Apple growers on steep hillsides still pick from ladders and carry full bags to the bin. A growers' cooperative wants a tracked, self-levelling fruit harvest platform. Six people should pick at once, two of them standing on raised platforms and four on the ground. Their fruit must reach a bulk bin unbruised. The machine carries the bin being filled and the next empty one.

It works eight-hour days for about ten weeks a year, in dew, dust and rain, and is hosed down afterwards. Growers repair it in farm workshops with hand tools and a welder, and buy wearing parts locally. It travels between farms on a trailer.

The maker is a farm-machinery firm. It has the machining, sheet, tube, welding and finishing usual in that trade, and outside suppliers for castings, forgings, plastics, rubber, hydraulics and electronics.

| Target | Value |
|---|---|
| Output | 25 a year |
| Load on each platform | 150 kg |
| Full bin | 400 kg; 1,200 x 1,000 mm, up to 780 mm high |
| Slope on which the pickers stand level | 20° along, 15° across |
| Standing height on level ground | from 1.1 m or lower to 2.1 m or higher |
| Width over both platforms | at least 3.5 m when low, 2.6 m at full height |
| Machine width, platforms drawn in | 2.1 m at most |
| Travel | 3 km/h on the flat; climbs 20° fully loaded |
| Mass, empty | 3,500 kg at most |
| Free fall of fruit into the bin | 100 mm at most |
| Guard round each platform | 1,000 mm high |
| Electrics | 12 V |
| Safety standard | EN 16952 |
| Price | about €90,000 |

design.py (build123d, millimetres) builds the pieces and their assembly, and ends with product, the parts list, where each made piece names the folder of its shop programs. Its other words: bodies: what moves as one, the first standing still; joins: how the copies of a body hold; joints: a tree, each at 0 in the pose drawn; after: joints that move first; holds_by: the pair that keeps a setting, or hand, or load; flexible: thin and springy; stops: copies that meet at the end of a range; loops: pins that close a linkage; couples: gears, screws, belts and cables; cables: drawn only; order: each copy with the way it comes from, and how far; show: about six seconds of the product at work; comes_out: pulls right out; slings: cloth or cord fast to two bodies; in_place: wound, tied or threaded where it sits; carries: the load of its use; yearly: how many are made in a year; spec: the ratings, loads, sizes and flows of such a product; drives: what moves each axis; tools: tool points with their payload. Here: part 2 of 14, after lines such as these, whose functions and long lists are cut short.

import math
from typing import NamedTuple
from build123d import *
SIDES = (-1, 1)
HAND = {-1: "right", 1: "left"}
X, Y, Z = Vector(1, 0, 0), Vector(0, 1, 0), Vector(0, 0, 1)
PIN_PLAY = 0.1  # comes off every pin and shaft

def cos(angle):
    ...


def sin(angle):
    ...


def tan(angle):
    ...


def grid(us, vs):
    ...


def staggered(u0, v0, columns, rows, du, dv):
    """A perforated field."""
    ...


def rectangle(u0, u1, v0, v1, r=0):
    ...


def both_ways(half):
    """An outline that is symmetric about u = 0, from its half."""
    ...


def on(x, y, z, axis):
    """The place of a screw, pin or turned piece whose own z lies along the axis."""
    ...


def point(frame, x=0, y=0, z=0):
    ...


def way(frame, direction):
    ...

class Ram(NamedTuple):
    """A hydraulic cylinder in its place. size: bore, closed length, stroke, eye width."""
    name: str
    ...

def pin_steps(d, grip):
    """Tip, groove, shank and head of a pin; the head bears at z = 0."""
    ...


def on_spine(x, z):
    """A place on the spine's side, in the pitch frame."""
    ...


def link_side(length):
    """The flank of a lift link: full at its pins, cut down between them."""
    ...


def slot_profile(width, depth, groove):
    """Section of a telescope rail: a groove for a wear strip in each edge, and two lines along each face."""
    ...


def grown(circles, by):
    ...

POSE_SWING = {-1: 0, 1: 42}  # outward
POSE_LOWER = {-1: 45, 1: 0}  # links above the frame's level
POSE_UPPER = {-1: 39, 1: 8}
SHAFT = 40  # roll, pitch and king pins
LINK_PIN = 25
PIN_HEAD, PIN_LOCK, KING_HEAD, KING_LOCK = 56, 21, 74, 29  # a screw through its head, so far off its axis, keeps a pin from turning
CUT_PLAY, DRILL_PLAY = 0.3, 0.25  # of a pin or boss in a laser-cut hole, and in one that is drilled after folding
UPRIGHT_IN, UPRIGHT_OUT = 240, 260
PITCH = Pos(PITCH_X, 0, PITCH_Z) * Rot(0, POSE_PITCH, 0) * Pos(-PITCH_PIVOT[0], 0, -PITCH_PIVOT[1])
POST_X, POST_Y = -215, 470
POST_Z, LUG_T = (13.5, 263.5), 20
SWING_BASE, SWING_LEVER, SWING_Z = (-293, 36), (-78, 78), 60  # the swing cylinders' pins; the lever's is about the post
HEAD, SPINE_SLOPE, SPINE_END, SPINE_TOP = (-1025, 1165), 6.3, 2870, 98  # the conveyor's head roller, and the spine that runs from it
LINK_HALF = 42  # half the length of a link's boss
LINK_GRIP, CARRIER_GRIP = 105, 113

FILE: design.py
CARRIER_PIN_STEPS = [(LINK_PIN - PIN_PLAY, -CARRIER_GRIP, 0), (40, 0, 5)]
CARRIER_PIN_BORES = [(10, -CARRIER_GRIP, 25 - CARRIER_GRIP)]
PIN_CAP_T = 5
PIN_CAP_CENTRES = [(0, 0)]
PIN_CAP_HOLES = [(0, 0)]
PIN_25X58_STEPS = pin_steps(25, 58)

# Platforms: a boom that swings on its post, two parallelograms, and an elbow that turns back by as much
LOWER_LINK, UPPER_LINK, RAM_HOLE = 1050, 780, 150
LINK_FLANK, LINK_WAIST = 32, 20  # a link's edge stands so far above its pins, at them and between them
POST_PINS = [(140, 60), (115, 185)]
KNUCKLE_PINS = [(-115, 0), (-140, 125)]  # about the elbow's king pin
ELBOW_PINS = [(-132, -32), (-107, 93)]
DECK_PINS = [(0, 0), (25, 125)]
UPPER_Y = 150  # the upper links lie so far outside the lower ones
CHEEK_Y = LINK_HALF + 5.5
ELBOW_Z, ELBOW_LEVER, ELBOW_BASE = (-80, 170), (55, 55), (-350, 55)
KING_GRIP, ELBOW_TOP = 257 + 2 * LUG_T, ELBOW_Z[1] + 3.5 + LUG_T
ELBOW_RAM_Z = ELBOW_TOP + 35
KING_PINS = [PITCH * Pos(POST_X, s * POST_Y, POST_Z[1] + 3.5 + LUG_T) for s in SIDES]
POST = {s: PITCH * Pos(POST_X, s * POST_Y, 0) * Rot(0, 0, s * POSE_SWING[s]) for s in SIDES}
LOWER = {s: [POST[s] * Pos(x, 0, z) * Rot(0, -POSE_LOWER[s], 0) for x, z in POST_PINS] for s in SIDES}
KNUCKLE = {s: LOWER[s][0] * Pos(LOWER_LINK, 0, 0) * Rot(0, POSE_LOWER[s], 0) * Pos(-KNUCKLE_PINS[0][0], 0, 0) for s in SIDES}
ELBOW = {s: KNUCKLE[s] * Rot(0, 0, -s * POSE_SWING[s]) for s in SIDES}
ELBOW_KING_PINS = [KNUCKLE[s] * Pos(0, 0, ELBOW_TOP) * Rot(0, 0, 180) for s in SIDES]
UPPER = {s: [ELBOW[s] * Pos(x, s * UPPER_Y, z) * Rot(0, POSE_UPPER[s], 0) * Rot(0, 0, 180) for x, z in ELBOW_PINS] for s in SIDES}
DECK = {s: UPPER[s][0] * Pos(UPPER_LINK, 0, 0) * Rot(0, 0, 180) * Rot(0, -POSE_UPPER[s], 0) for s in SIDES}
LINK_ENDS = ("main link", "top link")
SWING_RAM, ELBOW_RAM, LOWER_RAM, UPPER_RAM = (70, 351, 166, 33), (50, 292, 120, 69), (50, 730, 132, 65), (50, 483, 105, 65)
SWING_RAMS = [Ram(f"{HAND[s]} swing", SWING_RAM, "pitch frame", point(PITCH, SWING_BASE[0], s * SWING_BASE[1], SWING_Z), f"{HAND[s]} post", point(POST[s],
    SWING_LEVER[0], s * SWING_LEVER[1], SWING_Z), way(PITCH, -s * Z), -s) for s in SIDES]
ELBOW_RAMS = [Ram(f"{HAND[s]} elbow", ELBOW_RAM, f"{HAND[s]} elbow", point(ELBOW[s], ELBOW_BASE[0], s * ELBOW_BASE[1], ELBOW_RAM_Z), f"{HAND[s]} knuckle",
    point(KNUCKLE[s], ELBOW_LEVER[0], s * ELBOW_LEVER[1], ELBOW_RAM_Z), way(PITCH, s * Z), s) for s in SIDES]
LOWER_RAMS = [Ram(f"{HAND[s]} lower lift", LOWER_RAM, f"{HAND[s]} lower top link", point(LOWER[s][1], LOWER_LINK - RAM_HOLE), f"{HAND[s]} lower main link",
    point(LOWER[s][0], RAM_HOLE), way(POST[s], Y)) for s in SIDES]
UPPER_RAMS = [Ram(f"{HAND[s]} upper lift", UPPER_RAM, f"{HAND[s]} upper main link", point(UPPER[s][0], RAM_HOLE), f"{HAND[s]} upper top link", point(UPPER[s][1],
    UPPER_LINK - RAM_HOLE), -Y) for s in SIDES]
KING_TUBE_STEPS = [(90, 0, 250)]
KING_TUBE_BORES = [(46, 0, 55), (44, 55, 195), (46, 195, 250)]
POST_CHEEK_T = 10
POST_CHEEK_OUTLINE = [(15, 24, 0), (*POST_PINS[0], 44), (*POST_PINS[1], 42), (15, 248, 0)]
SWING_LEVER_T = 12
SWING_LEVER_OUTLINE = [(-10, 42, 0), (*SWING_LEVER, 27), (-42, -12, 0)]
SWING_LEVER_HOLES = [(0, 0)]
SWING_LEVER_HOLES_2 = [SWING_LEVER]
KING_PIN_STEPS = [(SHAFT - PIN_PLAY, -KING_GRIP, 0), (KING_HEAD, 0, 6)]
KING_PIN_BORES = [(12, -KING_GRIP, 28 - KING_GRIP)]
LINK_T, LINK_SECTION = 8, [(-37, LINK_FLANK), (-37, -39, 14), (37, -39, 14), (37, LINK_FLANK)]
LOWER_LINK_SPAN = (-32, LOWER_LINK + 32)
LOWER_LINK_PROFILE = link_side(LOWER_LINK)
LOWER_LINK_HOLES = [(0, 0), (LOWER_LINK, 0)]
LOWER_LINK_HOLES_2 = [(RAM_HOLE, 0)]
HOSE_GUARD_T = 5
HOSE_GUARD_SPAN = (110, LOWER_LINK - 110)
HOSE_GUARD_SECTION = [(-29, -41.8), (-29, -86, 7.5), (29, -86, 7.5), (29, -41.8)]
CLOSING_PLATE_T, CLOSING_PLATE_LENGTH, CLOSING_PLATE_NOTCH = 6, 180, 50
CLOSING_PLATE_HALF = LINK_SECTION[-1][0] - (LINK_T + CUT_PLAY) / 2
CLOSING_PLATE_OUTLINE = [(x, y, r) for y, x, r in both_ways([(0, CLOSING_PLATE_LENGTH - CLOSING_PLATE_NOTCH, 20), (CLOSING_PLATE_HALF - CLOSING_PLATE_T, CLOSING_PLATE_LENGTH, 0),
    (CLOSING_PLATE_HALF, CLOSING_PLATE_LENGTH, 0), (CLOSING_PLATE_HALF, 0, 0)])]
# Each lies flush with the flanks: one over the cylinder's eye, one against the boss at the knuckle
CLOSING_PLATES = [Pos(0, 0, LINK_FLANK - CLOSING_PLATE_T / 2), Pos(LOWER_LINK - 15, 0, LINK_WAIST - CLOSING_PLATE_T / 2) * Rot(0, 0, 180)]
KNUCKLE_CHEEK_T = 10
KNUCKLE_CHEEK_OUTLINE = [(-80, -83.5), (-50, -83.5), (-50, 173.5), (-182, 173.5, 40), (-182, 95, 40), (-155, -35, 30)]
KNUCKLE_BACK_T = 8
KNUCKLE_BACK_OUTLINE = rectangle(5 - CHEEK_Y, CHEEK_Y - 5, -83.5, 173.5)
KNUCKLE_FOOT_OUTLINE = [(-72, -56, 0), (0, 0, 50), (-72, 56, 0)]
KNUCKLE_FOOT_HOLES = [(0, 0)]
KNUCKLE_HEAD_OUTLINE = [(-110, -62, 0), (0, 0, 50), (87, 14, 8), (*ELBOW_LEVER, 27), (-105, 56, 0)]
KNUCKLE_HEAD_HOLES = [(0, 0)]
KNUCKLE_HEAD_HOLES_2 = [ELBOW_LEVER]
# Each pin of an elbow cylinder is in double shear: a strap on a square post takes half of the 35 kN, at under 150 MPa
STRAP_T, STRAP_POST_SECTION, STRAP_POST_HEIGHT, KNUCKLE_POST, ELBOW_POST = 10, (60, 60, 6), 2 * (ELBOW_RAM_Z - ELBOW_TOP), (-72, -24), (-52, 158)
STRAP_Z = ELBOW_TOP + STRAP_POST_HEIGHT + STRAP_T / 2
KNUCKLE_STRAP_OUTLINE = [(-100, -52, 8), (0, 0, 76), (*ELBOW_LEVER, 27), (0, 0, 76), (-100, 4, 8)]
ELBOW_STRAP_OUTLINE = [(-388, 22, 20), (-135, 22, 15), (-97, 84, 60), (-14, 116, 8), (-14, 196, 10), (-115, 196, 20), (-175, 107, 30), (-388, 88, 20)]
LOWER_JOINTS = [(frame[s] * on(x, 0, z, s * Y), s, end) for s in SIDES for frame, pins, end in ((POST, POST_PINS, "post"),
    (KNUCKLE, KNUCKLE_PINS, "knuckle")) for x, z in pins]
LINK_PIN_STEPS = [(LINK_PIN - PIN_PLAY, -LINK_GRIP, 0), (PIN_HEAD, 0, 5)]
LINK_PIN_BORES = [(10, -LINK_GRIP, 25 - LINK_GRIP)]
PIN_25X82_STEPS = pin_steps(25, 82)
ELBOW_WEB_T = 12
ELBOW_WEB_OUTLINE = [(-36, 0), (36, 0), (36, 55), (-4, UPPER_Y + 40), (-4, UPPER_Y - CHEEK_Y - 5), (-36, UPPER_Y - CHEEK_Y - 5)]
ELBOW_WEB_HOLES = [(0, 0)]
ELBOW_CHEEK_T = 10
ELBOW_CHEEK_OUTLINE = [(-176, -90, 40), (-12, -90), (-12, ELBOW_TOP - 25), (-150, ELBOW_TOP - 25, 12)]
ELBOW_FRONT_T = 8
ELBOW_FRONT_OUTLINE = rectangle(-CHEEK_Y - 5, CHEEK_Y + 5, -90, ELBOW_TOP - 25)
ELBOW_ANCHOR_T = 25
ELBOW_ANCHOR_OUTLINE = [(-388, 22, 20), (-320, 22, 20), (-200, 62, 50), (-108, 62, 20), (-68, 98, 80), (-4, 116), (-4, UPPER_Y + CHEEK_Y + 10, 5),
    (-98, UPPER_Y + CHEEK_Y + 10, 10), (-98, UPPER_Y - CHEEK_Y + 5, 5), (-388, UPPER_Y - CHEEK_Y + 5, 20)]
ELBOW_ANCHOR_HOLES = [ELBOW_BASE]
PIN_25X105_STEPS = pin_steps(25, 105)
PIN_25X100_STEPS = pin_steps(25, 100)
UPPER_LINK_SPAN = (-32, UPPER_LINK + 32)
UPPER_LINK_PROFILE = link_side(UPPER_LINK)
UPPER_LINK_HOLES = [(0, 0), (UPPER_LINK, 0)]
UPPER_LINK_HOLES_2 = [(RAM_HOLE, 0)]

# Decks; the floor's frame has y outward and z = 0 on the floor
DECK_HALF, DECK_SIDE, FLOOR_Z, FLOOR_T = 595, 194, 299, 5
FLOOR = {s: DECK[s] * Pos(DECK_HALF - 104, s * (80 - DECK_SIDE), FLOOR_Z) * Rot(0, 0, 90 - 90 * s) for s in SIDES}
DECK_POST_X, DECK_POST_Y = DECK_HALF - 17.5, 17.5 - DECK_SIDE
GUARD_X, GUARD_IN, GUARD_OUT, GUARD_TUBE = DECK_HALF - 16, -131, DECK_SIDE - 16, (32, 3, 64)
GUARD_LUGS = (270, 530)
CONSOLE = {s: DECK[s] * Pos(-104, -s * 50, FLOOR_Z + 900) for s in SIDES}
DECK_FLOOR_OUTLINE = both_ways([(0, 35 - DECK_SIDE), (DECK_HALF - 8, 35 - DECK_SIDE), (DECK_HALF - 8, DECK_SIDE - 63.7, 8), (DECK_HALF - 63.7, DECK_SIDE - 8, 8),
    (0, DECK_SIDE - 8)])
DECK_FLOOR_HOLES = staggered(-500, -110, 11, 3, 100, 60)
DECK_RIM_T = 8
DECK_RIM_SPAN = (-55, 0)
DECK_RIM_SECTION = both_ways([(DECK_HALF - 4, 35 - DECK_SIDE), (DECK_HALF - 4, DECK_SIDE - 62, 8), (DECK_HALF - 62, DECK_SIDE - 4, 8)])
DECK_SILL_SECTION = (35, 55, 4)
DECK_SILL_SPAN = (35 - DECK_HALF, DECK_HALF - 35)
DECK_JOIST_SECTION = (40, 40, 4)
DECK_JOIST_SPAN = (35 - DECK_SIDE, DECK_SIDE - 80 - CHEEK_Y - 5)
REAR_DECK_POST_SECTION = (35, 35, 4)
REAR_DECK_POST_SPAN = (-55, 800)
REAR_DECK_POST_HOLES = grid((0,), GUARD_LUGS)
FRONT_DECK_POST_SECTION = (35, 35, 4)
FRONT_DECK_POST_SPAN = (-55, 630)
FRONT_DECK_POST_HOLES = grid((0,), GUARD_LUGS)
DECK_RAIL_SECTION = (30, 3)
DECK_RAIL_SPAN = (35 - DECK_HALF, DECK_HALF - 35)
TOE_BOARD_T = 3
TOE_BOARD_OUTLINE = rectangle(35 - DECK_HALF, DECK_HALF - 35, 0, 160)
TOE_BOARD_HOLES = staggered(-525, 30, 31, 5, 35, 25)
DECK_CHEEK_T = 10
DECK_CHEEK_OUTLINE = [(-122, -60), (30, -50, 40), (72, 95, 20), (78, 155, 40), (170, 188, 150), (380, 204, 300), (930, 220), (1000, FLOOR_Z - 50),
    (1000, FLOOR_Z - FLOOR_T), (-40, FLOOR_Z - FLOOR_T), (-40, FLOOR_Z - 56), (-122, FLOOR_Z - 70)]
DECK_BRACKET_BACK_T = 8
DECK_BRACKET_BACK_OUTLINE = rectangle(5 - CHEEK_Y, CHEEK_Y - 5, -58, FLOOR_Z - 72)
LEFT_GUARD_RAIL_TUBE = (*GUARD_TUBE,)
LEFT_GUARD_RAIL_PATH = [(-GUARD_X, GUARD_IN, 240), (-GUARD_X, GUARD_IN, 1035), (-GUARD_X, GUARD_OUT, 1035), (GUARD_X + 60, GUARD_OUT, 1035), (GUARD_X, GUARD_IN, 690),
    (GUARD_X, GUARD_IN, 240)]
RIGHT_GUARD_RAIL_TUBE = (*GUARD_TUBE,)
RIGHT_GUARD_RAIL_PATH = [(-x, y, z) for x, y, z in LEFT_GUARD_RAIL_PATH]
TOE_RAIL_TUBE = (*GUARD_TUBE,)
TOE_RAIL_PATH = [(t * GUARD_X, y, z) for t in SIDES for y, z in [(GUARD_IN, 240), (GUARD_IN, 110), (GUARD_OUT, 110)][::-t]]
KNEE_RAIL_TUBE = (*GUARD_TUBE,)
KNEE_RAIL_PATH = [(t * GUARD_X, y, 575) for t in SIDES for y in [GUARD_IN + 16, GUARD_OUT][::-t]]
TOE_BAND_T = 2
TOE_BAND_SPAN = (12, 94)
TOE_BAND_SECTION = both_ways([(GUARD_X, GUARD_IN + 75), (GUARD_X, GUARD_OUT, 63)])
GUARD_LUG_T = 5
GUARD_LUG_OUTLINE = rectangle(DECK_POST_Y - 16, GUARD_IN + 8, -20, 20, 8)
GUARD_LUG_HOLES = [(DECK_POST_Y, 0)]
CONSOLE_TRAY_T = 3
CONSOLE_TRAY_SPAN = (-115, 115)
CONSOLE_TRAY_SECTION = [(-1.5, 150), (-1.5, 1.5), (-170, 1.5), (-195, 70)]
CONSOLE_TRAY_HOLES = [(-85, -70), (-85, 70)]
CONSOLE_TRAY_HOLES_2 = [(-85, 0)]
CONSOLE_TAPS = ("Z", 6, 3, 17, [(-85, -70), (-85, 70)])
UPPER_JOINTS = [(frame[s] * on(x, s * y, z, s * Y), s, end) for s in SIDES for frame, y, pins, end in ((ELBOW, UPPER_Y, ELBOW_PINS, "elbow"),
    (DECK, 0, DECK_PINS, "deck")) for x, z in pins]

# Conveyor spine; its frame has x along the belt, from the head roller
SPINE = PITCH * Pos(HEAD[0], 0, HEAD[1]) * Rot(0, -SPINE_SLOPE, 0)
SPINE_OUT, SPINE_IN = UPRIGHT_OUT, UPRIGHT_OUT - 5
SPINE_T = SPINE_OUT - SPINE_IN
DRUM_X, DRUM_R, BELT_HALF, BELT_T = 2735, 50, 210, 3
# The head and take-up rollers are crowned, and jack screws steer both in slots; should the belt stray by 11, the edge wheels guide its waves, 4 before its edge meets steel
CROWN, TRACKING, JACK_GAP, JACK_LUG_T, JACK_LUG_SIZE, JACK_COLLAR, JACK_SCREW = 1, 6, 15, 10, 24, 16, 45
JACK_LUG_OUTLINE = rectangle(-JACK_LUG_SIZE / 2, JACK_LUG_SIZE / 2, -JACK_LUG_SIZE / 2, JACK_LUG_SIZE / 2)
JACK_COLLAR_STEPS, JACK_COLLAR_BORES = [(20, 0, JACK_COLLAR)], [(10.5, 0, JACK_COLLAR)]
FOOT, FOOT_R = (-1045, 340), 30
BEND, BEND_R = (-867, 983), 145  # the wheels that turn the return run
BRUSH = (-1376, 323)
ARM_X = {"rear": 1290, "middle": 2050, "front": 2830}
BRUSH_X, BRUSH_Z = {row: x - 285 for row, x in ARM_X.items()}, 245  # behind each pair of arms a brush lets the fruit down on to the waves
MAST_X = (800, 2330)
BRIDGE_X, BRIDGE_TOP, BRIDGE_T, BRIDGE_BOLTS = (MAST_X[0], *ARM_X.values(), MAST_X[1]), 168, 12, grid((-22, 22), (72,))
MOTOR_BOLTS = [(DRUM_X - 53.2, 0), (DRUM_X + 53.2, 0)]  # SAE A flange of the orbital motor
BEARING_BOLTS = [(DRUM_X - 49.5, 0), (DRUM_X + 49.5, 0)]  # flange bearing unit UCFL205
KEYWAY = (8, 15.8)  # for a parallel key DIN 6885 8 x 7: width, and depth from the axis
SPLICE_BOLTS = grid((400, 690), (-55, 15))  # M16 10.9 through saddle, head cheek and splice plate: 6 kN each under the laden conveyor
SPLICE_HOLES = [on_spine(x, z) for x, z in SPLICE_BOLTS]
SADDLE_OUT = UPRIGHT_OUT + 12
SHIELD_SCREWS = [(-880, 1045), (-760, 960)]
BOX_BOLTS = [(-372, 1315), (-372, 1362)]
# The leg is a telescope of two moving stages a side, as on a fork lift's mast: the cylinder moves the left stage, and a rope under its sheave doubles that for the foot.
# The belt's pull keeps the rope taut, and the right stage hangs in a rope of its own. The flap rises to 640 above a bin's floor
LEG_X, LEG_Y, FILLER_LIFT = -1017, 290, 650
STAGE_LIFT = FILLER_LIFT / 2
BAR_SIZE, STAGE_SIZE, GUIDE_SIZE, RAIL_GAP = (45, 30), (30, 35), (30, 30), 3
BAR_Z, STAGE_Z, GUIDE_Z = (390, 985), (610, 1150), (840, 1230)  # a stage holds its bar over 375, and the guides hold it over 295 or more
STAGE_DX = (BAR_SIZE[0] + STAGE_SIZE[0]) / 2 + RAIL_GAP
GUIDE_DX = STAGE_DX + (STAGE_SIZE[0] + GUIDE_SIZE[0]) / 2 + RAIL_GAP
STAGE_IN, STAGE_OUT = LEG_Y - STAGE_SIZE[1] / 2, LEG_Y + STAGE_SIZE[1] / 2
# Polyethylene strips run in the grooves with 0.2 a side; at a friction of 0.2 the cylinder needs 2.5 of its 3.4 kN
STRIP_SIZE, STRIP_SEAT, STRIP_FOOT, STRIP_SCREWS, GROOVE = (16, 12), 6.5, 8, (710, 1080), (12.4, 7)
SHEAVE, SHEAVE_R, SHEAVE_WIDTH, ROPE_D = (STAGE_DX, 635), 25, 9.5, 3
ROPE_Y, ROPE_X = STAGE_IN - 5, (SHEAVE[0] - SHEAVE_R, SHEAVE[0] + SHEAVE_R)
LEG = {s: PITCH * Pos(LEG_X, s * LEG_Y, 0) for s in SIDES}
STRIPS = [LEG[s] * Pos(t * STAGE_DX + u * (STAGE_SIZE[0] / 2 - STRIP_SEAT), 0, 0) * Rot(0, 0, 90 - 90 * u) for s in SIDES for t in SIDES for u in SIDES]
FILLER_PINS = ((-905, 1350), (-905, 570))  # on the left side, ahead of the rails, where nothing passes its ports
FILLER_RAM = (25, 447, 337, 24)
FILLER_RAM_Y, FILLER_BOSS_D = 281, 36
FILLER_SEAT_Y = FILLER_RAM_Y - (FILLER_RAM[3] + 1) / 2
FILLER_RAMS = [Ram("filler", FILLER_RAM, "pitch frame", point(PITCH, FILLER_PINS[0][0], FILLER_RAM_Y, FILLER_PINS[0][1]), "left stage", point(PITCH, FILLER_PINS[1][0],
    FILLER_RAM_Y, FILLER_PINS[1][1]), Y)]
# The return run makes an S, which stores the belt that the rising filler frees: over two fixed edge wheels, round two sliding ones, and back round a roller.
# The two runs whose waves face each other lie 150 apart, which leaves 30 between the tips
EDGE_WHEEL_R, EDGE_WHEEL_Y, EDGE_WHEEL_WIDTH = 75, 182.75, 39.5
TAKE_UP, EDGE_WHEELS, TAKE_UP_SPARE = (1660, -36), (2540, -36), 10
TAKE_UP_R, TAKE_UP_HALF = 35, 221
TAKE_UP_ROLLER = (TAKE_UP[0] + 90, TAKE_UP[1] - EDGE_WHEEL_R - BELT_T - TAKE_UP_R)
SLIDE_IN, SLIDE_SIZE, SLIDE_REAR, SLIDE_FRONT = 222.5, 30, 28, 50  # a slide has 2.5 of play to the welded side, and 1 to each rail
SLIDE_Y = SLIDE_IN + SLIDE_SIZE / 2
SPRING_STROKE, SPRING_LENGTH = FILLER_LIFT + 2 * TAKE_UP_SPARE, FILLER_LIFT + 90
SPRING_SEAT = TAKE_UP[0] + SLIDE_FRONT + SPRING_LENGTH
WAVES, WAVE_HEIGHT = 64, 60
WAVE_SECTION = [(-9, -1.5), (9, -1.5), (20, 14), (5, WAVE_HEIGHT), (-5, WAVE_HEIGHT), (-20, 14)]
PAN_Z, PAN_Y, PAN_JOINT = -140, 226, 1865
PAN_BOLTS, TAKE_UP_PAN_BOLTS = grid((1905, 2210, 2515, 2820), (-241, 241)), grid((800, 1140, 1480, 1825), (-241, 241))
# Where each jack screw's tip bears, with z along the screw: on the head roller's shaft, and on a collar at each end of the take-up roller's
JACKS = [*[PITCH * on(HEAD[0] + 10, s * (SPINE_IN - JACK_LUG_SIZE / 2), HEAD[1], X) for s in SIDES],
    *[SPINE * on(TAKE_UP_ROLLER[0] - 10, s * (PAN_Y + 1.5 + JACK_LUG_SIZE / 2), TAKE_UP_ROLLER[1], -X) for s in SIDES]]
BELT_LOOP = [(*HEAD, DRUM_R), (*FOOT, FOOT_R), (*BEND, -BEND_R - BELT_T), (*on_spine(*TAKE_UP_ROLLER), TAKE_UP_R),
    *[(*on_spine(*at), -EDGE_WHEEL_R - BELT_T) for at in (TAKE_UP, EDGE_WHEELS)], (*on_spine(DRUM_X, 0), DRUM_R)]
# The cloth hangs 96 to 106 from the belt and 36 to 46 from the waves' tips, so fruit of 55 to 95 stays on its wave at every lift
CURTAIN_ROLL, CURTAIN_ROLL_R, CURTAIN_T = (-1200, 1175), 25, 1
# It follows the waves to the foot roller, and its skirt ends 55 above the flap's pad, so a fruit is let go 30 to 70 above the foam
CURTAIN_BAR, CURTAIN_SKIRT, CURTAIN_SCREWS = (-1195, 320), 58, (-205, -180, 180, 205)  # the bar lies behind the cloth, and the screws beside the waves
CURTAIN_LENGTH = math.sqrt(math.dist(CURTAIN_ROLL, CURTAIN_BAR) ** 2 - (CURTAIN_ROLL_R - 10) ** 2)
CURTAIN_LEAN = math.degrees(math.atan2(CURTAIN_ROLL[0] - CURTAIN_BAR[0], CURTAIN_ROLL[1] - CURTAIN_BAR[1]) + math.atan2(CURTAIN_ROLL_R - 10, CURTAIN_LENGTH))
CURTAIN_FOOT = PITCH * Pos(CURTAIN_BAR[0], 0, CURTAIN_BAR[1]) * Rot(0, CURTAIN_LEAN, 0)
LEFT_SPINE_SIDE_SPAN = (720, SPINE_END)
LEFT_SPINE_SIDE_SECTION = [(228, SPINE_TOP - 2.5), (SPINE_OUT - 2.5, SPINE_TOP - 2.5, 5), (SPINE_OUT - 2.5, 2.5 - SPINE_TOP, 5), (228, 2.5 - SPINE_TOP)]
LEFT_SPINE_SIDE_HOLES = [(DRUM_X, 0)]
LEFT_SPINE_SIDE_SLOTS = [(DRUM_X, 0)]
LEFT_SPINE_SIDE_HOLES_2 = [(x + dx, z) for x in (*BRIDGE_X, *BRUSH_X.values()) for dx, z in BRIDGE_BOLTS]
LEFT_SPINE_SIDE_HOLES_3 = staggered(1600, -22, 15, 3, 40, 22)
LEFT_SPINE_SIDE_CUT = (-SPINE_TOP - 1, 10 - SPINE_TOP)
NUT_PLATE_T = 12
NUT_PLATE_OUTLINE = rectangle(-38, 38, 57, 87, 4)
BELT_BED_T = 3
BELT_BED_OUTLINE = rectangle(75, DRUM_X - 75, 0.1 - SPINE_IN, SPINE_IN - 0.1)
BELT_BED_SLOTS = grid(range(400, 2500, 400), (-100, 100))
EDGE_WHEEL_BOSS_STEPS = [(30, 0, SPINE_IN - SLIDE_IN)]
EDGE_WHEEL_BOSS_BORES = [(12, 0, SPINE_IN - SLIDE_IN)]
TAKE_UP_RAIL_T = 6
TAKE_UP_RAIL_OUTLINE = rectangle(TAKE_UP[0] - FILLER_LIFT - SLIDE_REAR - 15, TAKE_UP[0] + SLIDE_FRONT + 15, -11, 11)
SPRING_SEAT_T = 10
SPRING_SEAT_OUTLINE = rectangle(SLIDE_Y - SPINE_IN, SPINE_IN - SLIDE_Y, -15, 15)
SPRING_SEAT_HOLES = [(0, 0)]
MOTOR_PAD_T = 15
MOTOR_PAD_OUTLINE = rectangle(DRUM_X - 75, DRUM_X + 75, -45, 45, 10)
MOTOR_PAD_HOLES = [(DRUM_X, 0)]
BEARING_PAD_T = 15
BEARING_PAD_OUTLINE = rectangle(DRUM_X - 75, DRUM_X + 75, -45, 45, 10)
BEARING_PAD_HOLES = [(DRUM_X, 0)]
SPLICE_PLATE_T = 20
SPLICE_PLATE_OUTLINE = rectangle(370, 930, -85, 43, 10)
BELLY_PAN_T = 3
BELLY_PAN_SPAN = (PAN_JOINT + 4, SPINE_END)
BELLY_PAN_SECTION = [(-252, -SPINE_TOP - 1.5), (-PAN_Y, -SPINE_TOP - 1.5), (-PAN_Y, PAN_Z), (PAN_Y, PAN_Z), (PAN_Y, -SPINE_TOP - 1.5), (252, -SPINE_TOP - 1.5)]
# The take-up's pan follows the lowest run, 8 under its waves
TAKE_UP_PAN_SLOPE, TAKE_UP_PAN_Z, TAKE_UP_PAN_LENGTH = 4.75, -266, 1110
TAKE_UP_PAN = Pos(PAN_JOINT - 13, 0, TAKE_UP_PAN_Z) * Rot(0, TAKE_UP_PAN_SLOPE, 0)
PAN_END_T = 3
PAN_END_OUTLINE = rectangle(1.5 - PAN_Y, PAN_Y - 1.5, 1.5, 124, 3)
SPINE_NOSE_T = 4
SPINE_NOSE_OUTLINE = both_ways([(PAN_Y + 1.5, PAN_Z - 1.5, 6), (PAN_Y + 1.5, -SPINE_TOP - 3), (SPINE_OUT, -SPINE_TOP - 3, 4), (SPINE_OUT, SPINE_TOP - 20, 4)])
EDGE_WHEEL_STEPS = [(2 * EDGE_WHEEL_R, 0, EDGE_WHEEL_WIDTH)]
EDGE_WHEEL_BORES = [(16.1, 0, EDGE_WHEEL_WIDTH)]
TAKE_UP_SLIDE_SECTION = (SLIDE_SIZE, SLIDE_SIZE)
TAKE_UP_SLIDE_SPAN = (-SLIDE_REAR, SLIDE_FRONT)
TAKE_UP_AXLE_SECTION = 16
TAKE_UP_AXLE_SPAN = (-250, 250)
WHEEL_SPACER_SECTION = (20, 1.5)
WHEEL_SPACER_SPAN = (0.25 - EDGE_WHEEL_Y, EDGE_WHEEL_Y - 0.25)
TAKE_UP_SHAFT_TAPS = [("Y", 10, s * (PAN_Y - 1.5), s * (PAN_Y - 25), [(0, 0)]) for s in SIDES]
BLOCK_DX, BLOCK_SECTION, BLOCK_BOLTS = -8, (60, 25), (BAR_Z[0] + 12, BAR_Z[0] + 48)  # joins a bar to the foot, and rises into a slot of the head cheek
HEAD_CHEEK_OUTLINE = [(-935, 1000, 20), (-885, 930, 20), (-735, 900, 85), (-715, 1066), (-625, 1070, 10), (*on_spine(425, -SPINE_TOP), 10), on_spine(720, -SPINE_TOP),
    (*on_spine(720, 150), 10), (-851, 1393, 30), (-1060, 1368, 28), (-1075, 1232, 30), (-1230, 1200, 26), (-1230, 1096, 14), (-1122, 1025, 10),
    *[(LEG_X + BLOCK_DX + dx, z, 8) for dx, z in ((-20, 1025), (-20, 1108), (20, 1108), (20, 1000))]]
HEAD_CHEEK_HOLES = [CURTAIN_ROLL]
HEAD_CHEEK_HOLES_2 = [BEND]
HEAD_CHEEK_HOLES_3 = FILLER_PINS[:1]
BEND_WHEEL_BOSS_STEPS = [(30, 0, 44)]
BEND_WHEEL_BOSS_BORES = [(16, 0, 44)]
# Each guide is bolted through wide holes on a pack of shims, so that it is lined up with its stage whatever the welds have done
GUIDE_BOLTS, GUIDE_SEAT_SECTION, GUIDE_SEAT_SPAN = (1062, 1192), (30, 12), (1035, 1215)
RAIL_SHIM_T = LEG_Y - GUIDE_SIZE[1] / 2 - SPINE_OUT - GUIDE_SEAT_SECTION[1]
RAIL_SHIM_OUTLINE = rectangle(-12, 12, -12, 12, 2)
FILLER_GUIDE_SECTION = slot_profile(*GUIDE_SIZE, GROOVE)
STAGE_RAIL_SECTION = slot_profile(*STAGE_SIZE, (STRIP_SIZE[1] + 0.1, STRIP_SEAT))
STAGE_PLATE_T, STAGE_SCREWS = 6, (668, 760, 940, 1125)
STAGE_PLATE_REAR = [(STAGE_DX + 12, STAGE_Z[1], 6), (-STAGE_DX - 12, STAGE_Z[1], 6), (-STAGE_DX - 12, 650, 6),
    *[(BLOCK_DX + dx, z, 6) for dx, z in ((-13, 650), (-13, 780), (13, 780), (13, 650))]]  # its slot passes the bolts in the bar's foot
STAGE_EYE = (FILLER_PINS[1][0] - LEG_X, FILLER_PINS[1][1])
RIGHT_STAGE_PLATE_OUTLINE = [*STAGE_PLATE_REAR, (STAGE_DX + 12, 650, 6)]
LEFT_STAGE_PLATE_OUTLINE = [*STAGE_PLATE_REAR[:-1], (BLOCK_DX + 13, 620, 20), (STAGE_EYE[0] - 15, STAGE_EYE[1] - 32, 20), (STAGE_EYE[0] + 32, STAGE_EYE[1] - 32, 30),
    (STAGE_EYE[0] + 32, STAGE_EYE[1] + 45, 30), (STAGE_DX + 12, 735, 30)]
ROPE_ANCHOR_T, ROPE_STUD, ROPE_STUD_LENGTH = 8, (ROPE_X[0], ROPE_Y - LEG_Y), 24
ROPE_ANCHOR_OUTLINE = [(-8, 8, 4), (-8, -8, 4), (*ROPE_STUD, 5.5), (6, 8, 4)]
TIE_SECTION, HEAD_TIE, FOOT_BEAM = (40, 40, 3), (-900, 1172), (FOOT[0], 420)  # inside the belt's loop, they keep both pairs of cheeks square
FILLER_CYLINDER_BOSS_STEPS = [(FILLER_BOSS_D, -16, FILLER_SEAT_Y - SPINE_OUT)]
FILLER_CYLINDER_BOSS_BORES = [(16, -16, FILLER_SEAT_Y - SPINE_OUT)]
HEAD_ROLLER_SHAFT_TAPS = ("Y", 10, SPINE_IN, SPINE_IN - 24, [(0, 0)])
HEAD_ROLLER_SHAFT_TAPS_2 = ("Y", 10, -SPINE_IN, 24 - SPINE_IN, [(0, 0)])
BEND_WHEEL_STEPS = [(2 * BEND_R, 0, 24.4)]
BEND_WHEEL_BORES = [(20.1, 0, 24.4)]
WHEEL_SHIELD_T = 2
WHEEL_SHIELD_OUTLINE = [(-820, 985, 105), (-730, 1075, 6), (-903, 1075, 6)]
DRUM_SHELL_SECTION = (2 * DRUM_R, 5)
DRUM_SHELL_SPAN = (-215, 215)
DRUM_HUB_STEPS = [(2 * DRUM_R - 10.2, -30, 0), (2 * DRUM_R, 0, 8)]
DRUM_HUB_BORES = [(25, -30, 8)]
BELT_MOTOR_SPAN = (SPINE_OUT, SPINE_OUT + 14)
BELT_MOTOR_OUTLINE = [(-53.2, 0, 13), (0, -0.1, 46), (53.2, 0, 13), (0, 0.1, 46)]
DRUM_BEARING_SPAN = (-SPINE_OUT - 14, -SPINE_OUT)
DRUM_BEARING_OUTLINE = [(-49.5, 0, 15.5), (0, -0.1, 34), (49.5, 0, 15.5), (0, 0.1, 34)]
DRUM_BEARING_RING_TAPS = ("Z", 6, 17, 11.5, [(0, -SPINE_OUT - 31)])
DRUM_STUB_SECTION = 24.95
DRUM_STUB_SPAN = (0, 110)

# Filler foot
FOOT_IN, FOOT_OUT = 226, 236
FLAP_PIVOT, FLAP_SLOPE, FLAP_ARM, FOOT_TIE = (-1110, 235), 10, 75, (-1222, 430)  # the flap falls toward the brush, and ends 47 from its soft bristles
FLAP = PITCH * Pos(FLAP_PIVOT[0], 0, FLAP_PIVOT[1]) * Rot(0, -FLAP_SLOPE, 0)
FLAP_STOP, FLAP_SENSOR = [(p.X, p.Z) for p in (point(PITCH.inverse() * FLAP, x, 0, z) for x, z in ((-FLAP_ARM, 0), (-55, 24)))]
PULLEY_Y = -FOOT_OUT - 20
BRUSH_LOOP = [(*BRUSH, 22), (*FOOT, 22)]
BRUSH_BELT_D = 6
GUARD_POSTS = [(FOOT[0] + (BRUSH[0] - FOOT[0]) * f, FOOT[1] + (BRUSH[1] - FOOT[1]) * f) for f in (0.25, 0.8)]
FOOT_CHEEK_T = FOOT_OUT - FOOT_IN
# Its lowest edge stays 10 above the level at which the flap switches, so only the flap and the brush meet the fruit
FOOT_CHEEK_OUTLINE = [(-1092, 216, 20), (-1003, 275, 15), (-1003, 452, 6), (-1075, 452, 10), (-1100, 405, 20), (-1150, 405, 20), (-1182, 485, 10), (-1224, 485, 10),
    (-1265, 360, 20), (BRUSH[0] - 30, BRUSH[1] + 28, 26), (BRUSH[0] - 30, BRUSH[1] - 30, 26), (-1255, 290, 20), (-1212, 205, 20)]
FOOT_CHEEK_HOLES = [FOOT, BRUSH]
FOOT_CHEEK_HOLES_2 = [FLAP_PIVOT, FLAP_STOP]
FOOT_CHEEK_HOLES_3 = [FOOT_TIE]
FOOT_CHEEK_HOLES_4 = [FLAP_SENSOR]
LOWER_CURTAIN_BAR_SECTION = (20, 20, 2)

LOWER_CURTAIN_BAR_SPAN = (-FOOT_IN, FOOT_IN)
FOOT_TIE_SECTION = 12
FOOT_TIE_SPAN = (-FOOT_OUT, FOOT_OUT)
FILLER_BAR_SECTION = slot_profile(*BAR_SIZE, GROOVE)
BAR_BLOCK_SPAN = (0, LEG_Y - BAR_SIZE[1] / 2 - RAIL_SHIM_T - FOOT_OUT)  # packs of shims take up the width of the welded foot
FOOT_ROLLER_SECTION = (2 * FOOT_R, FOOT_R - 10)
FOOT_ROLLER_SPAN = (0.5 - FOOT_IN, FOOT_IN - 0.5)
FOOT_SHAFT_SECTION = 20 - PIN_PLAY
FOOT_SHAFT_SPAN = (PULLEY_Y - 8, FOOT_OUT + 5)
PULLEY_TAPS = ("Z", 6, 18, 9, [(0, 12)])
GUARD_GAP = 30  # the guard passes inside the rails
GUARD_SPACER_STEPS = [(16, 0, GUARD_GAP)]
GUARD_SPACER_BORES = [(8.5, 0, GUARD_GAP)]
BELT_GUARD_T = 3
BELT_GUARD_OUTLINE = grown(BRUSH_LOOP, 12)
LEVEL_FLAP_T = 2
LEVEL_FLAP_SPAN = (-165, 18)
LEVEL_FLAP_SECTION = [(1.5 - FOOT_IN, 18), (1.5 - FOOT_IN, -28), (FOOT_IN - 1.5, -28), (FOOT_IN - 1.5, 18)]
LEVEL_FLAP_HOLES = [(0, 0)]
LEVEL_FLAP_WINDOW = [(-220, -14), (-100, -14), (-100, 30), (-220, 30)]
LEVEL_FLAP_WINDOW_2 = rectangle(-FLAP_ARM - 11, 11 - FLAP_ARM, -16.5, 6)
FLAP_PAD_T = 12
FLAP_PAD_OUTLINE = rectangle(-170, -20, -210, 210, 25)
CURTAIN_OUTLINE = rectangle(-222, 222, -CURTAIN_SKIRT, CURTAIN_LENGTH + 14)
CURTAIN_HOLES = grid(CURTAIN_SCREWS, (0,))

# Bridges and brush on the spine
ARM_Y, ARM_SWING, ARM_TILT, ARM_STOP_R = 205, 120, 35, 26
ARM_STOPS = {s: (-ARM_STOP_R * cos(ARM_SWING / 2), s * (ARM_Y - ARM_STOP_R * sin(ARM_SWING / 2))) for s in SIDES}
STOP_PIN_HOLE = 11.97  # reamed small, so that the dowel stays tight at any scatter
MAST_BOLTS = grid((0,), (-52, 52))
GEAR_BOLTS = [(0, -23), (0, 23)]  # of a worm gear motor, about its shaft
SPINE_EDGING_SECTION = [(0, 0), (0, 45), (-12, 45), (-73, 10), (-73, 0)]
SPINE_EDGING_Y, SPINE_EDGING_ENDS = 249, (730, SPINE_END - 10)
SPINE_EDGING_SPAN = ((SPINE_EDGING_ENDS[0] - SPINE_EDGING_ENDS[1]) / 2, (SPINE_EDGING_ENDS[1] - SPINE_EDGING_ENDS[0]) / 2)
BRIDGE_SPAN = (-40, 40)
BRIDGE_SHIM_T = 3  # a pack of shims on each side takes up the tolerances of the folded bridge and the welded spine
BRIDGE_IN = SPINE_OUT + BRIDGE_SHIM_T
BRIDGE_SHIM_OUTLINE = rectangle(*BRIDGE_SPAN, 52, 88, 3)
BRIDGE_SECTION = both_ways([(BRIDGE_IN + BRIDGE_T / 2, 50), (BRIDGE_IN + BRIDGE_T / 2, BRIDGE_TOP - BRIDGE_T / 2, 26)])
BRIDGE_HOLES = grid((0,), (-ARM_Y, ARM_Y))
BRIDGE_HOLES_2 = list(ARM_STOPS.values())
BRUSH_BRACKET_T, BRUSH_IN, BRUSH_HALF = 6, 205, 175  # the brackets are cranked inward, so that each motor stays 26 inside a deck that is drawn in
BRUSH_CORE = BRUSH_IN - 1.5
BRUSH_BRACKET_SECTION = [(y + BRUSH_BRACKET_T / 2, z) for y, z in ((SPINE_OUT, 50), (SPINE_OUT, 148), (BRUSH_IN, 194), (BRUSH_IN, BRUSH_Z + 40))]
BRUSH_BRACKET_OUTLINE = [(-40, 50), (40, 50), (40, BRUSH_Z + 38, 30), (-40, BRUSH_Z + 38, 30)]
BRUSH_BRACKET_HOLES = [(0, BRUSH_Z)]
BRUSH_BRACKET_HOLES_2 = [(x, BRUSH_Z + z) for x, z in GEAR_BOLTS]
BRUSH_JOURNAL_SECTION = 12 - PIN_PLAY / 2
BRUSH_JOURNAL_SPAN = (0, 60)
GEAR_LENGTH = 149  # of a gear motor's shaft
BRUSH_MOTORS = [SPINE * on(x, BRUSH_IN + BRUSH_BRACKET_T, BRUSH_Z, Y) * Rot(0, 0, 180) for x in BRUSH_X.values()]
# At every swing an arm's fruit lands on foam: on the apron, which falls 14 degrees to the brush, or on the edging
APRON_SLOPE, APRON_HALF, APRON_FRONT = 8, 78, 190
APRONS = [SPINE * Pos(x + BRIDGE_SPAN[0], 0, BRIDGE_TOP) * Rot(0, -APRON_SLOPE, 0) for x in ARM_X.values()]
APRON_TRAY_T = 4
APRON_TRAY_OUTLINE = rectangle(-70, APRON_FRONT - 4, 2 - APRON_HALF, APRON_HALF - 2, 10)
APRON_RIB_T = 4
APRON_RIB_OUTLINE = [(30, 0), (30, -30 * tan(APRON_SLOPE)), (80 * cos(APRON_SLOPE), -80 * sin(APRON_SLOPE)), (165, -4), (165, 0)]
APRON_T = 12
APRON_OUTLINE = [(x, y, r) for y, x, r in both_ways([(165, -150, 15), (165, -70, 15), (APRON_HALF, -25, 30), (APRON_HALF, APRON_FRONT, 12)])]

# Saddles and empty-bin clamp
CLAMP_PIVOT, CLAMP_BASE, CLAMP_TIP, CLAMP_TUBE = (-590, 1075), (-580, 1190), (-930, 1310), (-1160, 1290)  # the tube stands 30 behind the filler bars, and 105 off the belt
CLAMP_Y, BELL_Y, BELL_LEAN = 322, 620, 13.5  # the arms' inner faces; the posts, and their lean to the rear
POSE_SQUEEZE = {-1: 8, 1: 8}
YOKE = {s: PITCH * Pos(CLAMP_TUBE[0], s * BELL_Y, CLAMP_TUBE[1]) * Rot(0, -BELL_LEAN, 0) for s in SIDES}
BELL = {s: YOKE[s] * Rot(-s * POSE_SQUEEZE[s], 0, 0) for s in SIDES}
SQUEEZE_BASE, SQUEEZE_TIP = (-380, 125), (-45, 120)
CLAMP_RAM, SQUEEZE_RAM = (40, 308, 92, 54), (25, 322, 44, 49)
CLAMP_RAMS = [Ram(f"{HAND[s]} clamp", CLAMP_RAM, "pitch frame", point(PITCH, CLAMP_BASE[0], s * (CLAMP_Y + 39.5), CLAMP_BASE[1]), "clamp", point(PITCH, CLAMP_TIP[0],
    s * (CLAMP_Y + 39.5), CLAMP_TIP[1]), Y) for s in SIDES]
SQUEEZE_RAMS = [Ram(f"{HAND[s]} squeeze", SQUEEZE_RAM, "clamp", point(YOKE[s], 0, s * SQUEEZE_BASE[0], SQUEEZE_BASE[1]), f"{HAND[s]} bell", point(BELL[s],
    0, s * SQUEEZE_TIP[0], SQUEEZE_TIP[1]), way(YOKE[s], -s * X), s) for s in SIDES]
SADDLE_T = SADDLE_OUT - UPRIGHT_OUT
SADDLE_OUTLINE = [(-632, 1040, 15), (*on_spine(735, -165), 15), (*on_spine(735, 45), 15), (*on_spine(365, 45), 20)]
# The welded clamp has 3 to spare on each side of its hubs, and each post 2.5 in its fork; packs of shim rings bring both down to 0.5
HUB_LENGTH, HUB_ROOM, FORK_ROOM = 24, 3, 2.5
CLAMP_PIVOT_BOSS_STEPS = [(45, 0, CLAMP_Y - SADDLE_OUT - HUB_ROOM)]
CLAMP_PIVOT_BOSS_BORES = [(16, 0, CLAMP_Y - SADDLE_OUT - HUB_ROOM)]
CLAMP_CYLINDER_BOSS_STEPS = [(40, 0, CLAMP_Y + 12 - SADDLE_OUT)]
CLAMP_CYLINDER_BOSS_BORES = [(16, 0, CLAMP_Y + 12 - SADDLE_OUT)]
CLAMP_TUBE_SECTION = (50, 4)
CLAMP_TUBE_SPAN = (35 - BELL_Y, BELL_Y - 35)
CLAMP_ARM_T = 12
CLAMP_ARM_OUTLINE = [(*CLAMP_PIVOT, 36), (-770, 1290, -85), (*CLAMP_TIP, 29), (*CLAMP_TUBE, 44)]
CLAMP_ARM_HOLES = [CLAMP_TUBE]
CLAMP_ARM_HOLES_2 = [CLAMP_PIVOT]
CLAMP_ARM_HOLES_3 = [CLAMP_TIP]
CLAMP_ARM_BOSS_STEPS = [(32, -23, 0)]
CLAMP_ARM_BOSS_BORES = [(16, -23, 0)]
CLAMP_HUB_STEPS = [(36, 0, HUB_LENGTH)]
CLAMP_HUB_BORES = [(20.1, 0, HUB_LENGTH)]
POST_FORK_T, FORK_IN = 6, 25 + FORK_ROOM
FORK_GRIP = 2 * (FORK_IN + POST_FORK_T)
FORK_SLEEVE_SECTION, FORK_SLEEVE_SPAN = (2 * FORK_IN, 2 * FORK_IN, 2), (-135, -35)
FORK_SLEEVE_DROP = FORK_IN - FORK_SLEEVE_SECTION[2] - CLAMP_TUBE_SECTION[0] / 2  # it slides on with play, and is welded as it lies on the tube
POST_FORK_OUTLINE = [(-110, 0, 22), (0, 0, 32)]
POST_FORK_HOLES = [(0, 0)]
SQUEEZE_ANCHOR_T = 10
SQUEEZE_ANCHOR_OUTLINE = [(SQUEEZE_BASE[0] - 30, -18, 0), (SQUEEZE_BASE[0] + 45, -18, 0), (*SQUEEZE_BASE, 22)]
SQUEEZE_ANCHOR_HOLES = [SQUEEZE_BASE]
BELL_PLATE_Y = -75
BELL_POST_SECTION = (50, 50, 3)
BELL_POST_SPAN = (-30, 735)
BELL_POST_HOLES = [(0, 0)]
BELL_STUB_SECTION, BELL_STUB_Z = (40, 40, 3), (450, 712)
BELL_STUB_SPAN = (BELL_PLATE_Y + 1.5, -25)
BELL_T = 3
BELL_SPAN = (-260, 260)
BELL_SECTION = [(BELL_PLATE_Y, 800), (BELL_PLATE_Y, 405), (BELL_PLATE_Y - 135, 405)]
BELL_PROFILE = both_ways([(255, 380), (255, 425), (235, 430), (105, 545, 220), (78, 797, 70)])
BELL_BRACKET_T = 5
BELL_BRACKET_Z = BELL_STUB_Z[0] - BELL_STUB_SECTION[1] / 2 - BELL_BRACKET_T / 2
BELL_BRACKET_OUTLINE = both_ways([(100, BELL_STUB_SPAN[0]), (100, -35, 10), (45, 35, 10)])
BELL_BRACKET_WINDOW = [(35, -63, 4), (90, -63, 4), (90, -38, 4), (35, 30, 4)]
BELL_BRACE_T = 4
BELL_BRACE_SPAN = (BELL_PLATE_Y + 1.5, BELL_PLATE_Y + 27.5)
BELL_BRACE_SECTION = both_ways([(113, 512), (22, 690)])
BELL_BRACE_PROFILE = [(BELL_PLATE_Y, 500), (BELL_PLATE_Y + 9, 500), (BELL_PLATE_Y + 27.5, 660), (BELL_PLATE_Y + 27.5, 700), (BELL_PLATE_Y, 700)]
SQUEEZE_LUG_T = 10
SQUEEZE_LUG_OUTLINE = rectangle(SQUEEZE_TIP[0] - 22, 15, SQUEEZE_TIP[1] - 22, SQUEEZE_TIP[1] + 22, 12)
SQUEEZE_LUG_HOLES = [SQUEEZE_TIP]
BELL_TONGUE_T = 3
BELL_TONGUE_OUTLINE = [(0, -135, 5), (170, -100, 20), (170, -40, 20), (0, -20)]
BELL_FACING_T = 6
BELL_FACING_OUTLINE = both_ways([(228, 415), (222, 432), (98, 540, 226), (71, 790, 63)])
BELL_FACING_SLOTS = grid((0,), range(610, 730, 40)) + grid((-68, 68), range(450, 500, 40))
BELL_FACING_SLOTS_2 = grid((0,), (530, 570))
PIN_16X67_STEPS = pin_steps(16, FORK_GRIP)
PIN_20X70_STEPS = pin_steps(20, 70)

# Empty-bin rail; its frame has x along it, from its rear end
RAIL_REAR, RAIL_SLOPE, RAIL_LENGTH, RAIL_HALF, RAIL_DEPTH = (-560, 1572), 11.8, 2880, 52, 38
RAIL = PITCH * Pos(RAIL_REAR[0], 0, RAIL_REAR[1]) * Rot(0, -RAIL_SLOPE, 0)
RAIL_WHEEL, RAIL_SKIRT = (3025, 28), 32  # the skirt clears the studs of a rear arm that is swung out
MAST_HEIGHT = [(point(RAIL.inverse() * SPINE, x, 0, BRIDGE_TOP + 6).Z - RAIL_DEPTH + 3)/-cos(RAIL_SLOPE - SPINE_SLOPE) for x in MAST_X]
BIN_RAIL_T = 3
BIN_RAIL_SPAN = (0, RAIL_LENGTH)
BIN_RAIL_SECTION = both_ways([(RAIL_HALF - 1.5, -RAIL_SKIRT), (RAIL_HALF - 1.5, RAIL_DEPTH - 1.5, 5)])
BIN_RAIL_HOLES = [(point(RAIL.inverse() * SPINE, x, 0, BRIDGE_TOP + 6 + h).X, 0) for x, h in zip(MAST_X, MAST_HEIGHT)]
RAIL_HORN_T = 6
RAIL_HORN_OUTLINE = [(20, -10), (90, -10), (90, 20), (-270, 225, 300), (-560, 200, 8), (-560, 170, 8), (-278, 192, 270)]
RAIL_CROSSBAR_SECTION = (20, 40, 2)
RAIL_CROSSBAR_SPAN = (-260, 260)
RAIL_BOW_T = 8
RAIL_BOW_OUTLINE = [(200, RAIL_DEPTH + 20), (222, RAIL_DEPTH + 20), (20, 235, 330), (-235, 213), (-235, 198), (12, 220, 315)]
RAIL_NOSE_T = 6
RAIL_NOSE_OUTLINE = [(RAIL_LENGTH - 130, -30), (RAIL_LENGTH + 60, -62, 30), (RAIL_WHEEL[0] + 28, 0, 20), (RAIL_WHEEL[0] + 28, 55, 20), (RAIL_LENGTH - 130, 32)]
RAIL_NOSE_HOLES = [RAIL_WHEEL]
RAIL_NOSE_HOLES_2 = [(RAIL_LENGTH + 50, -25), (RAIL_LENGTH + 20, 15)]
RAIL_AXLE_SECTION = 30
RAIL_AXLE_SPAN = (-82, 82)
RAIL_FIN_T = 6
RAIL_FIN_OUTLINE = [(2560, -20), (2740, -20), (2640, -80, 40), (2590, -150, 14), (2560, -150, 14)]
RAIL_FIN_HOLES = [(2580, -125)]
MAST_FOOT_T = 6
MAST_FOOT_OUTLINE = rectangle(-38, 38, -68, 68, 8)
MAST_FOOT_HOLES = [(0, 0)]
REAR_MAST_SECTION = (50, 50, 3)
REAR_MAST_SPAN = (-100, MAST_HEIGHT[0] + 100)
REAR_MAST_MITRES = (0, RAIL_SLOPE - SPINE_SLOPE)
FRONT_MAST_SECTION = (50, 50, 3)
FRONT_MAST_SPAN = (-100, MAST_HEIGHT[1] + 100)
FRONT_MAST_MITRES = (0, RAIL_SLOPE - SPINE_SLOPE)

# Picking arms; an arm's frame has x along it, from its tilt pivot
ARM_TIP = {"rear": 1370, "middle": 1075, "front": 2060}
POSE_ARM = {("rear", -1): (0, 15.2), ("rear", 1): (0, 15.2), ("middle", -1): (0, 17.5), ("middle", 1): (0, 17.5), ("front", -1): (-22, -25.6), ("front",
    1): (0, -28.6)}  # swing, tilt
ARMS = list(POSE_ARM)
ARM_HEAD, ARM_R, ARM_HALF, ARM_RISE, ARM_CLAMP = -110, 35, 65, 142, 75
ARM_TAIL = {row: tip - 80 for row, tip in ARM_TIP.items()}
SWIVEL = {(row, s): SPINE * Pos(ARM_X[row], s * ARM_Y, BRIDGE_TOP + 3) * Rot(0, 0, POSE_ARM[row, s][0]) for row, s in ARMS}
ARM = {a: SWIVEL[a] * Pos(0, 0, ARM_RISE) * Rot(0, -POSE_ARM[a][1], 0) for a in ARMS}
MOTOR_SIDE = {(row, s): s if row == "front" else -s for row, s in ARMS}
TROUGH_T, TROUGH_Z = 2, (-75, 45)
STUD_Y, STUD_PITCH, STUD_HEIGHT = 24, 100, 30  # pairs of studs leave gaps of 39 or less, which no fruit passes, and hold the largest up to 60 degrees
STUD_PROFILE = [(0, -2.5), (11, -2.5), (11, 2), (6, 9, 12), (4.5, STUD_HEIGHT, 3), (0, STUD_HEIGHT)]
LINING_T, YOKE_T = 1.5, 10
YOKE_IN = ARM_HALF + LINING_T
YOKE_OUT = YOKE_IN + 5
# Two gas springs of 1,100 N carry a long arm's 225 N m to within 40 N m over its whole tilt
STRUT, STRUT_BASE, STRUT_TIP, STRUT_SEAT = (18, 367, 130, 9.5), (22, -100), (450, TROUGH_Z[0] - 10), YOKE_OUT + 18
STRUTS = [Ram(f"{HAND[s]} front strut {number}", STRUT, f"{HAND[s]} front yoke", point(SWIVEL["front", s], STRUT_BASE[0], t * (STRUT_SEAT + 5), ARM_RISE + STRUT_BASE[1]),
    f"{HAND[s]} front arm", point(ARM["front", s], STRUT_TIP[0], t * (STRUT_SEAT + 5), STRUT_TIP[1]), way(SWIVEL["front", s], t * Y)) for s in SIDES for number, t in enumerate(SIDES, 1)]
STRUT_BOSS_STEPS = [(24, 0, STRUT_SEAT - YOKE_OUT)]
STRUT_BOSS_BORES = [(10, 0, STRUT_SEAT - YOKE_OUT)]
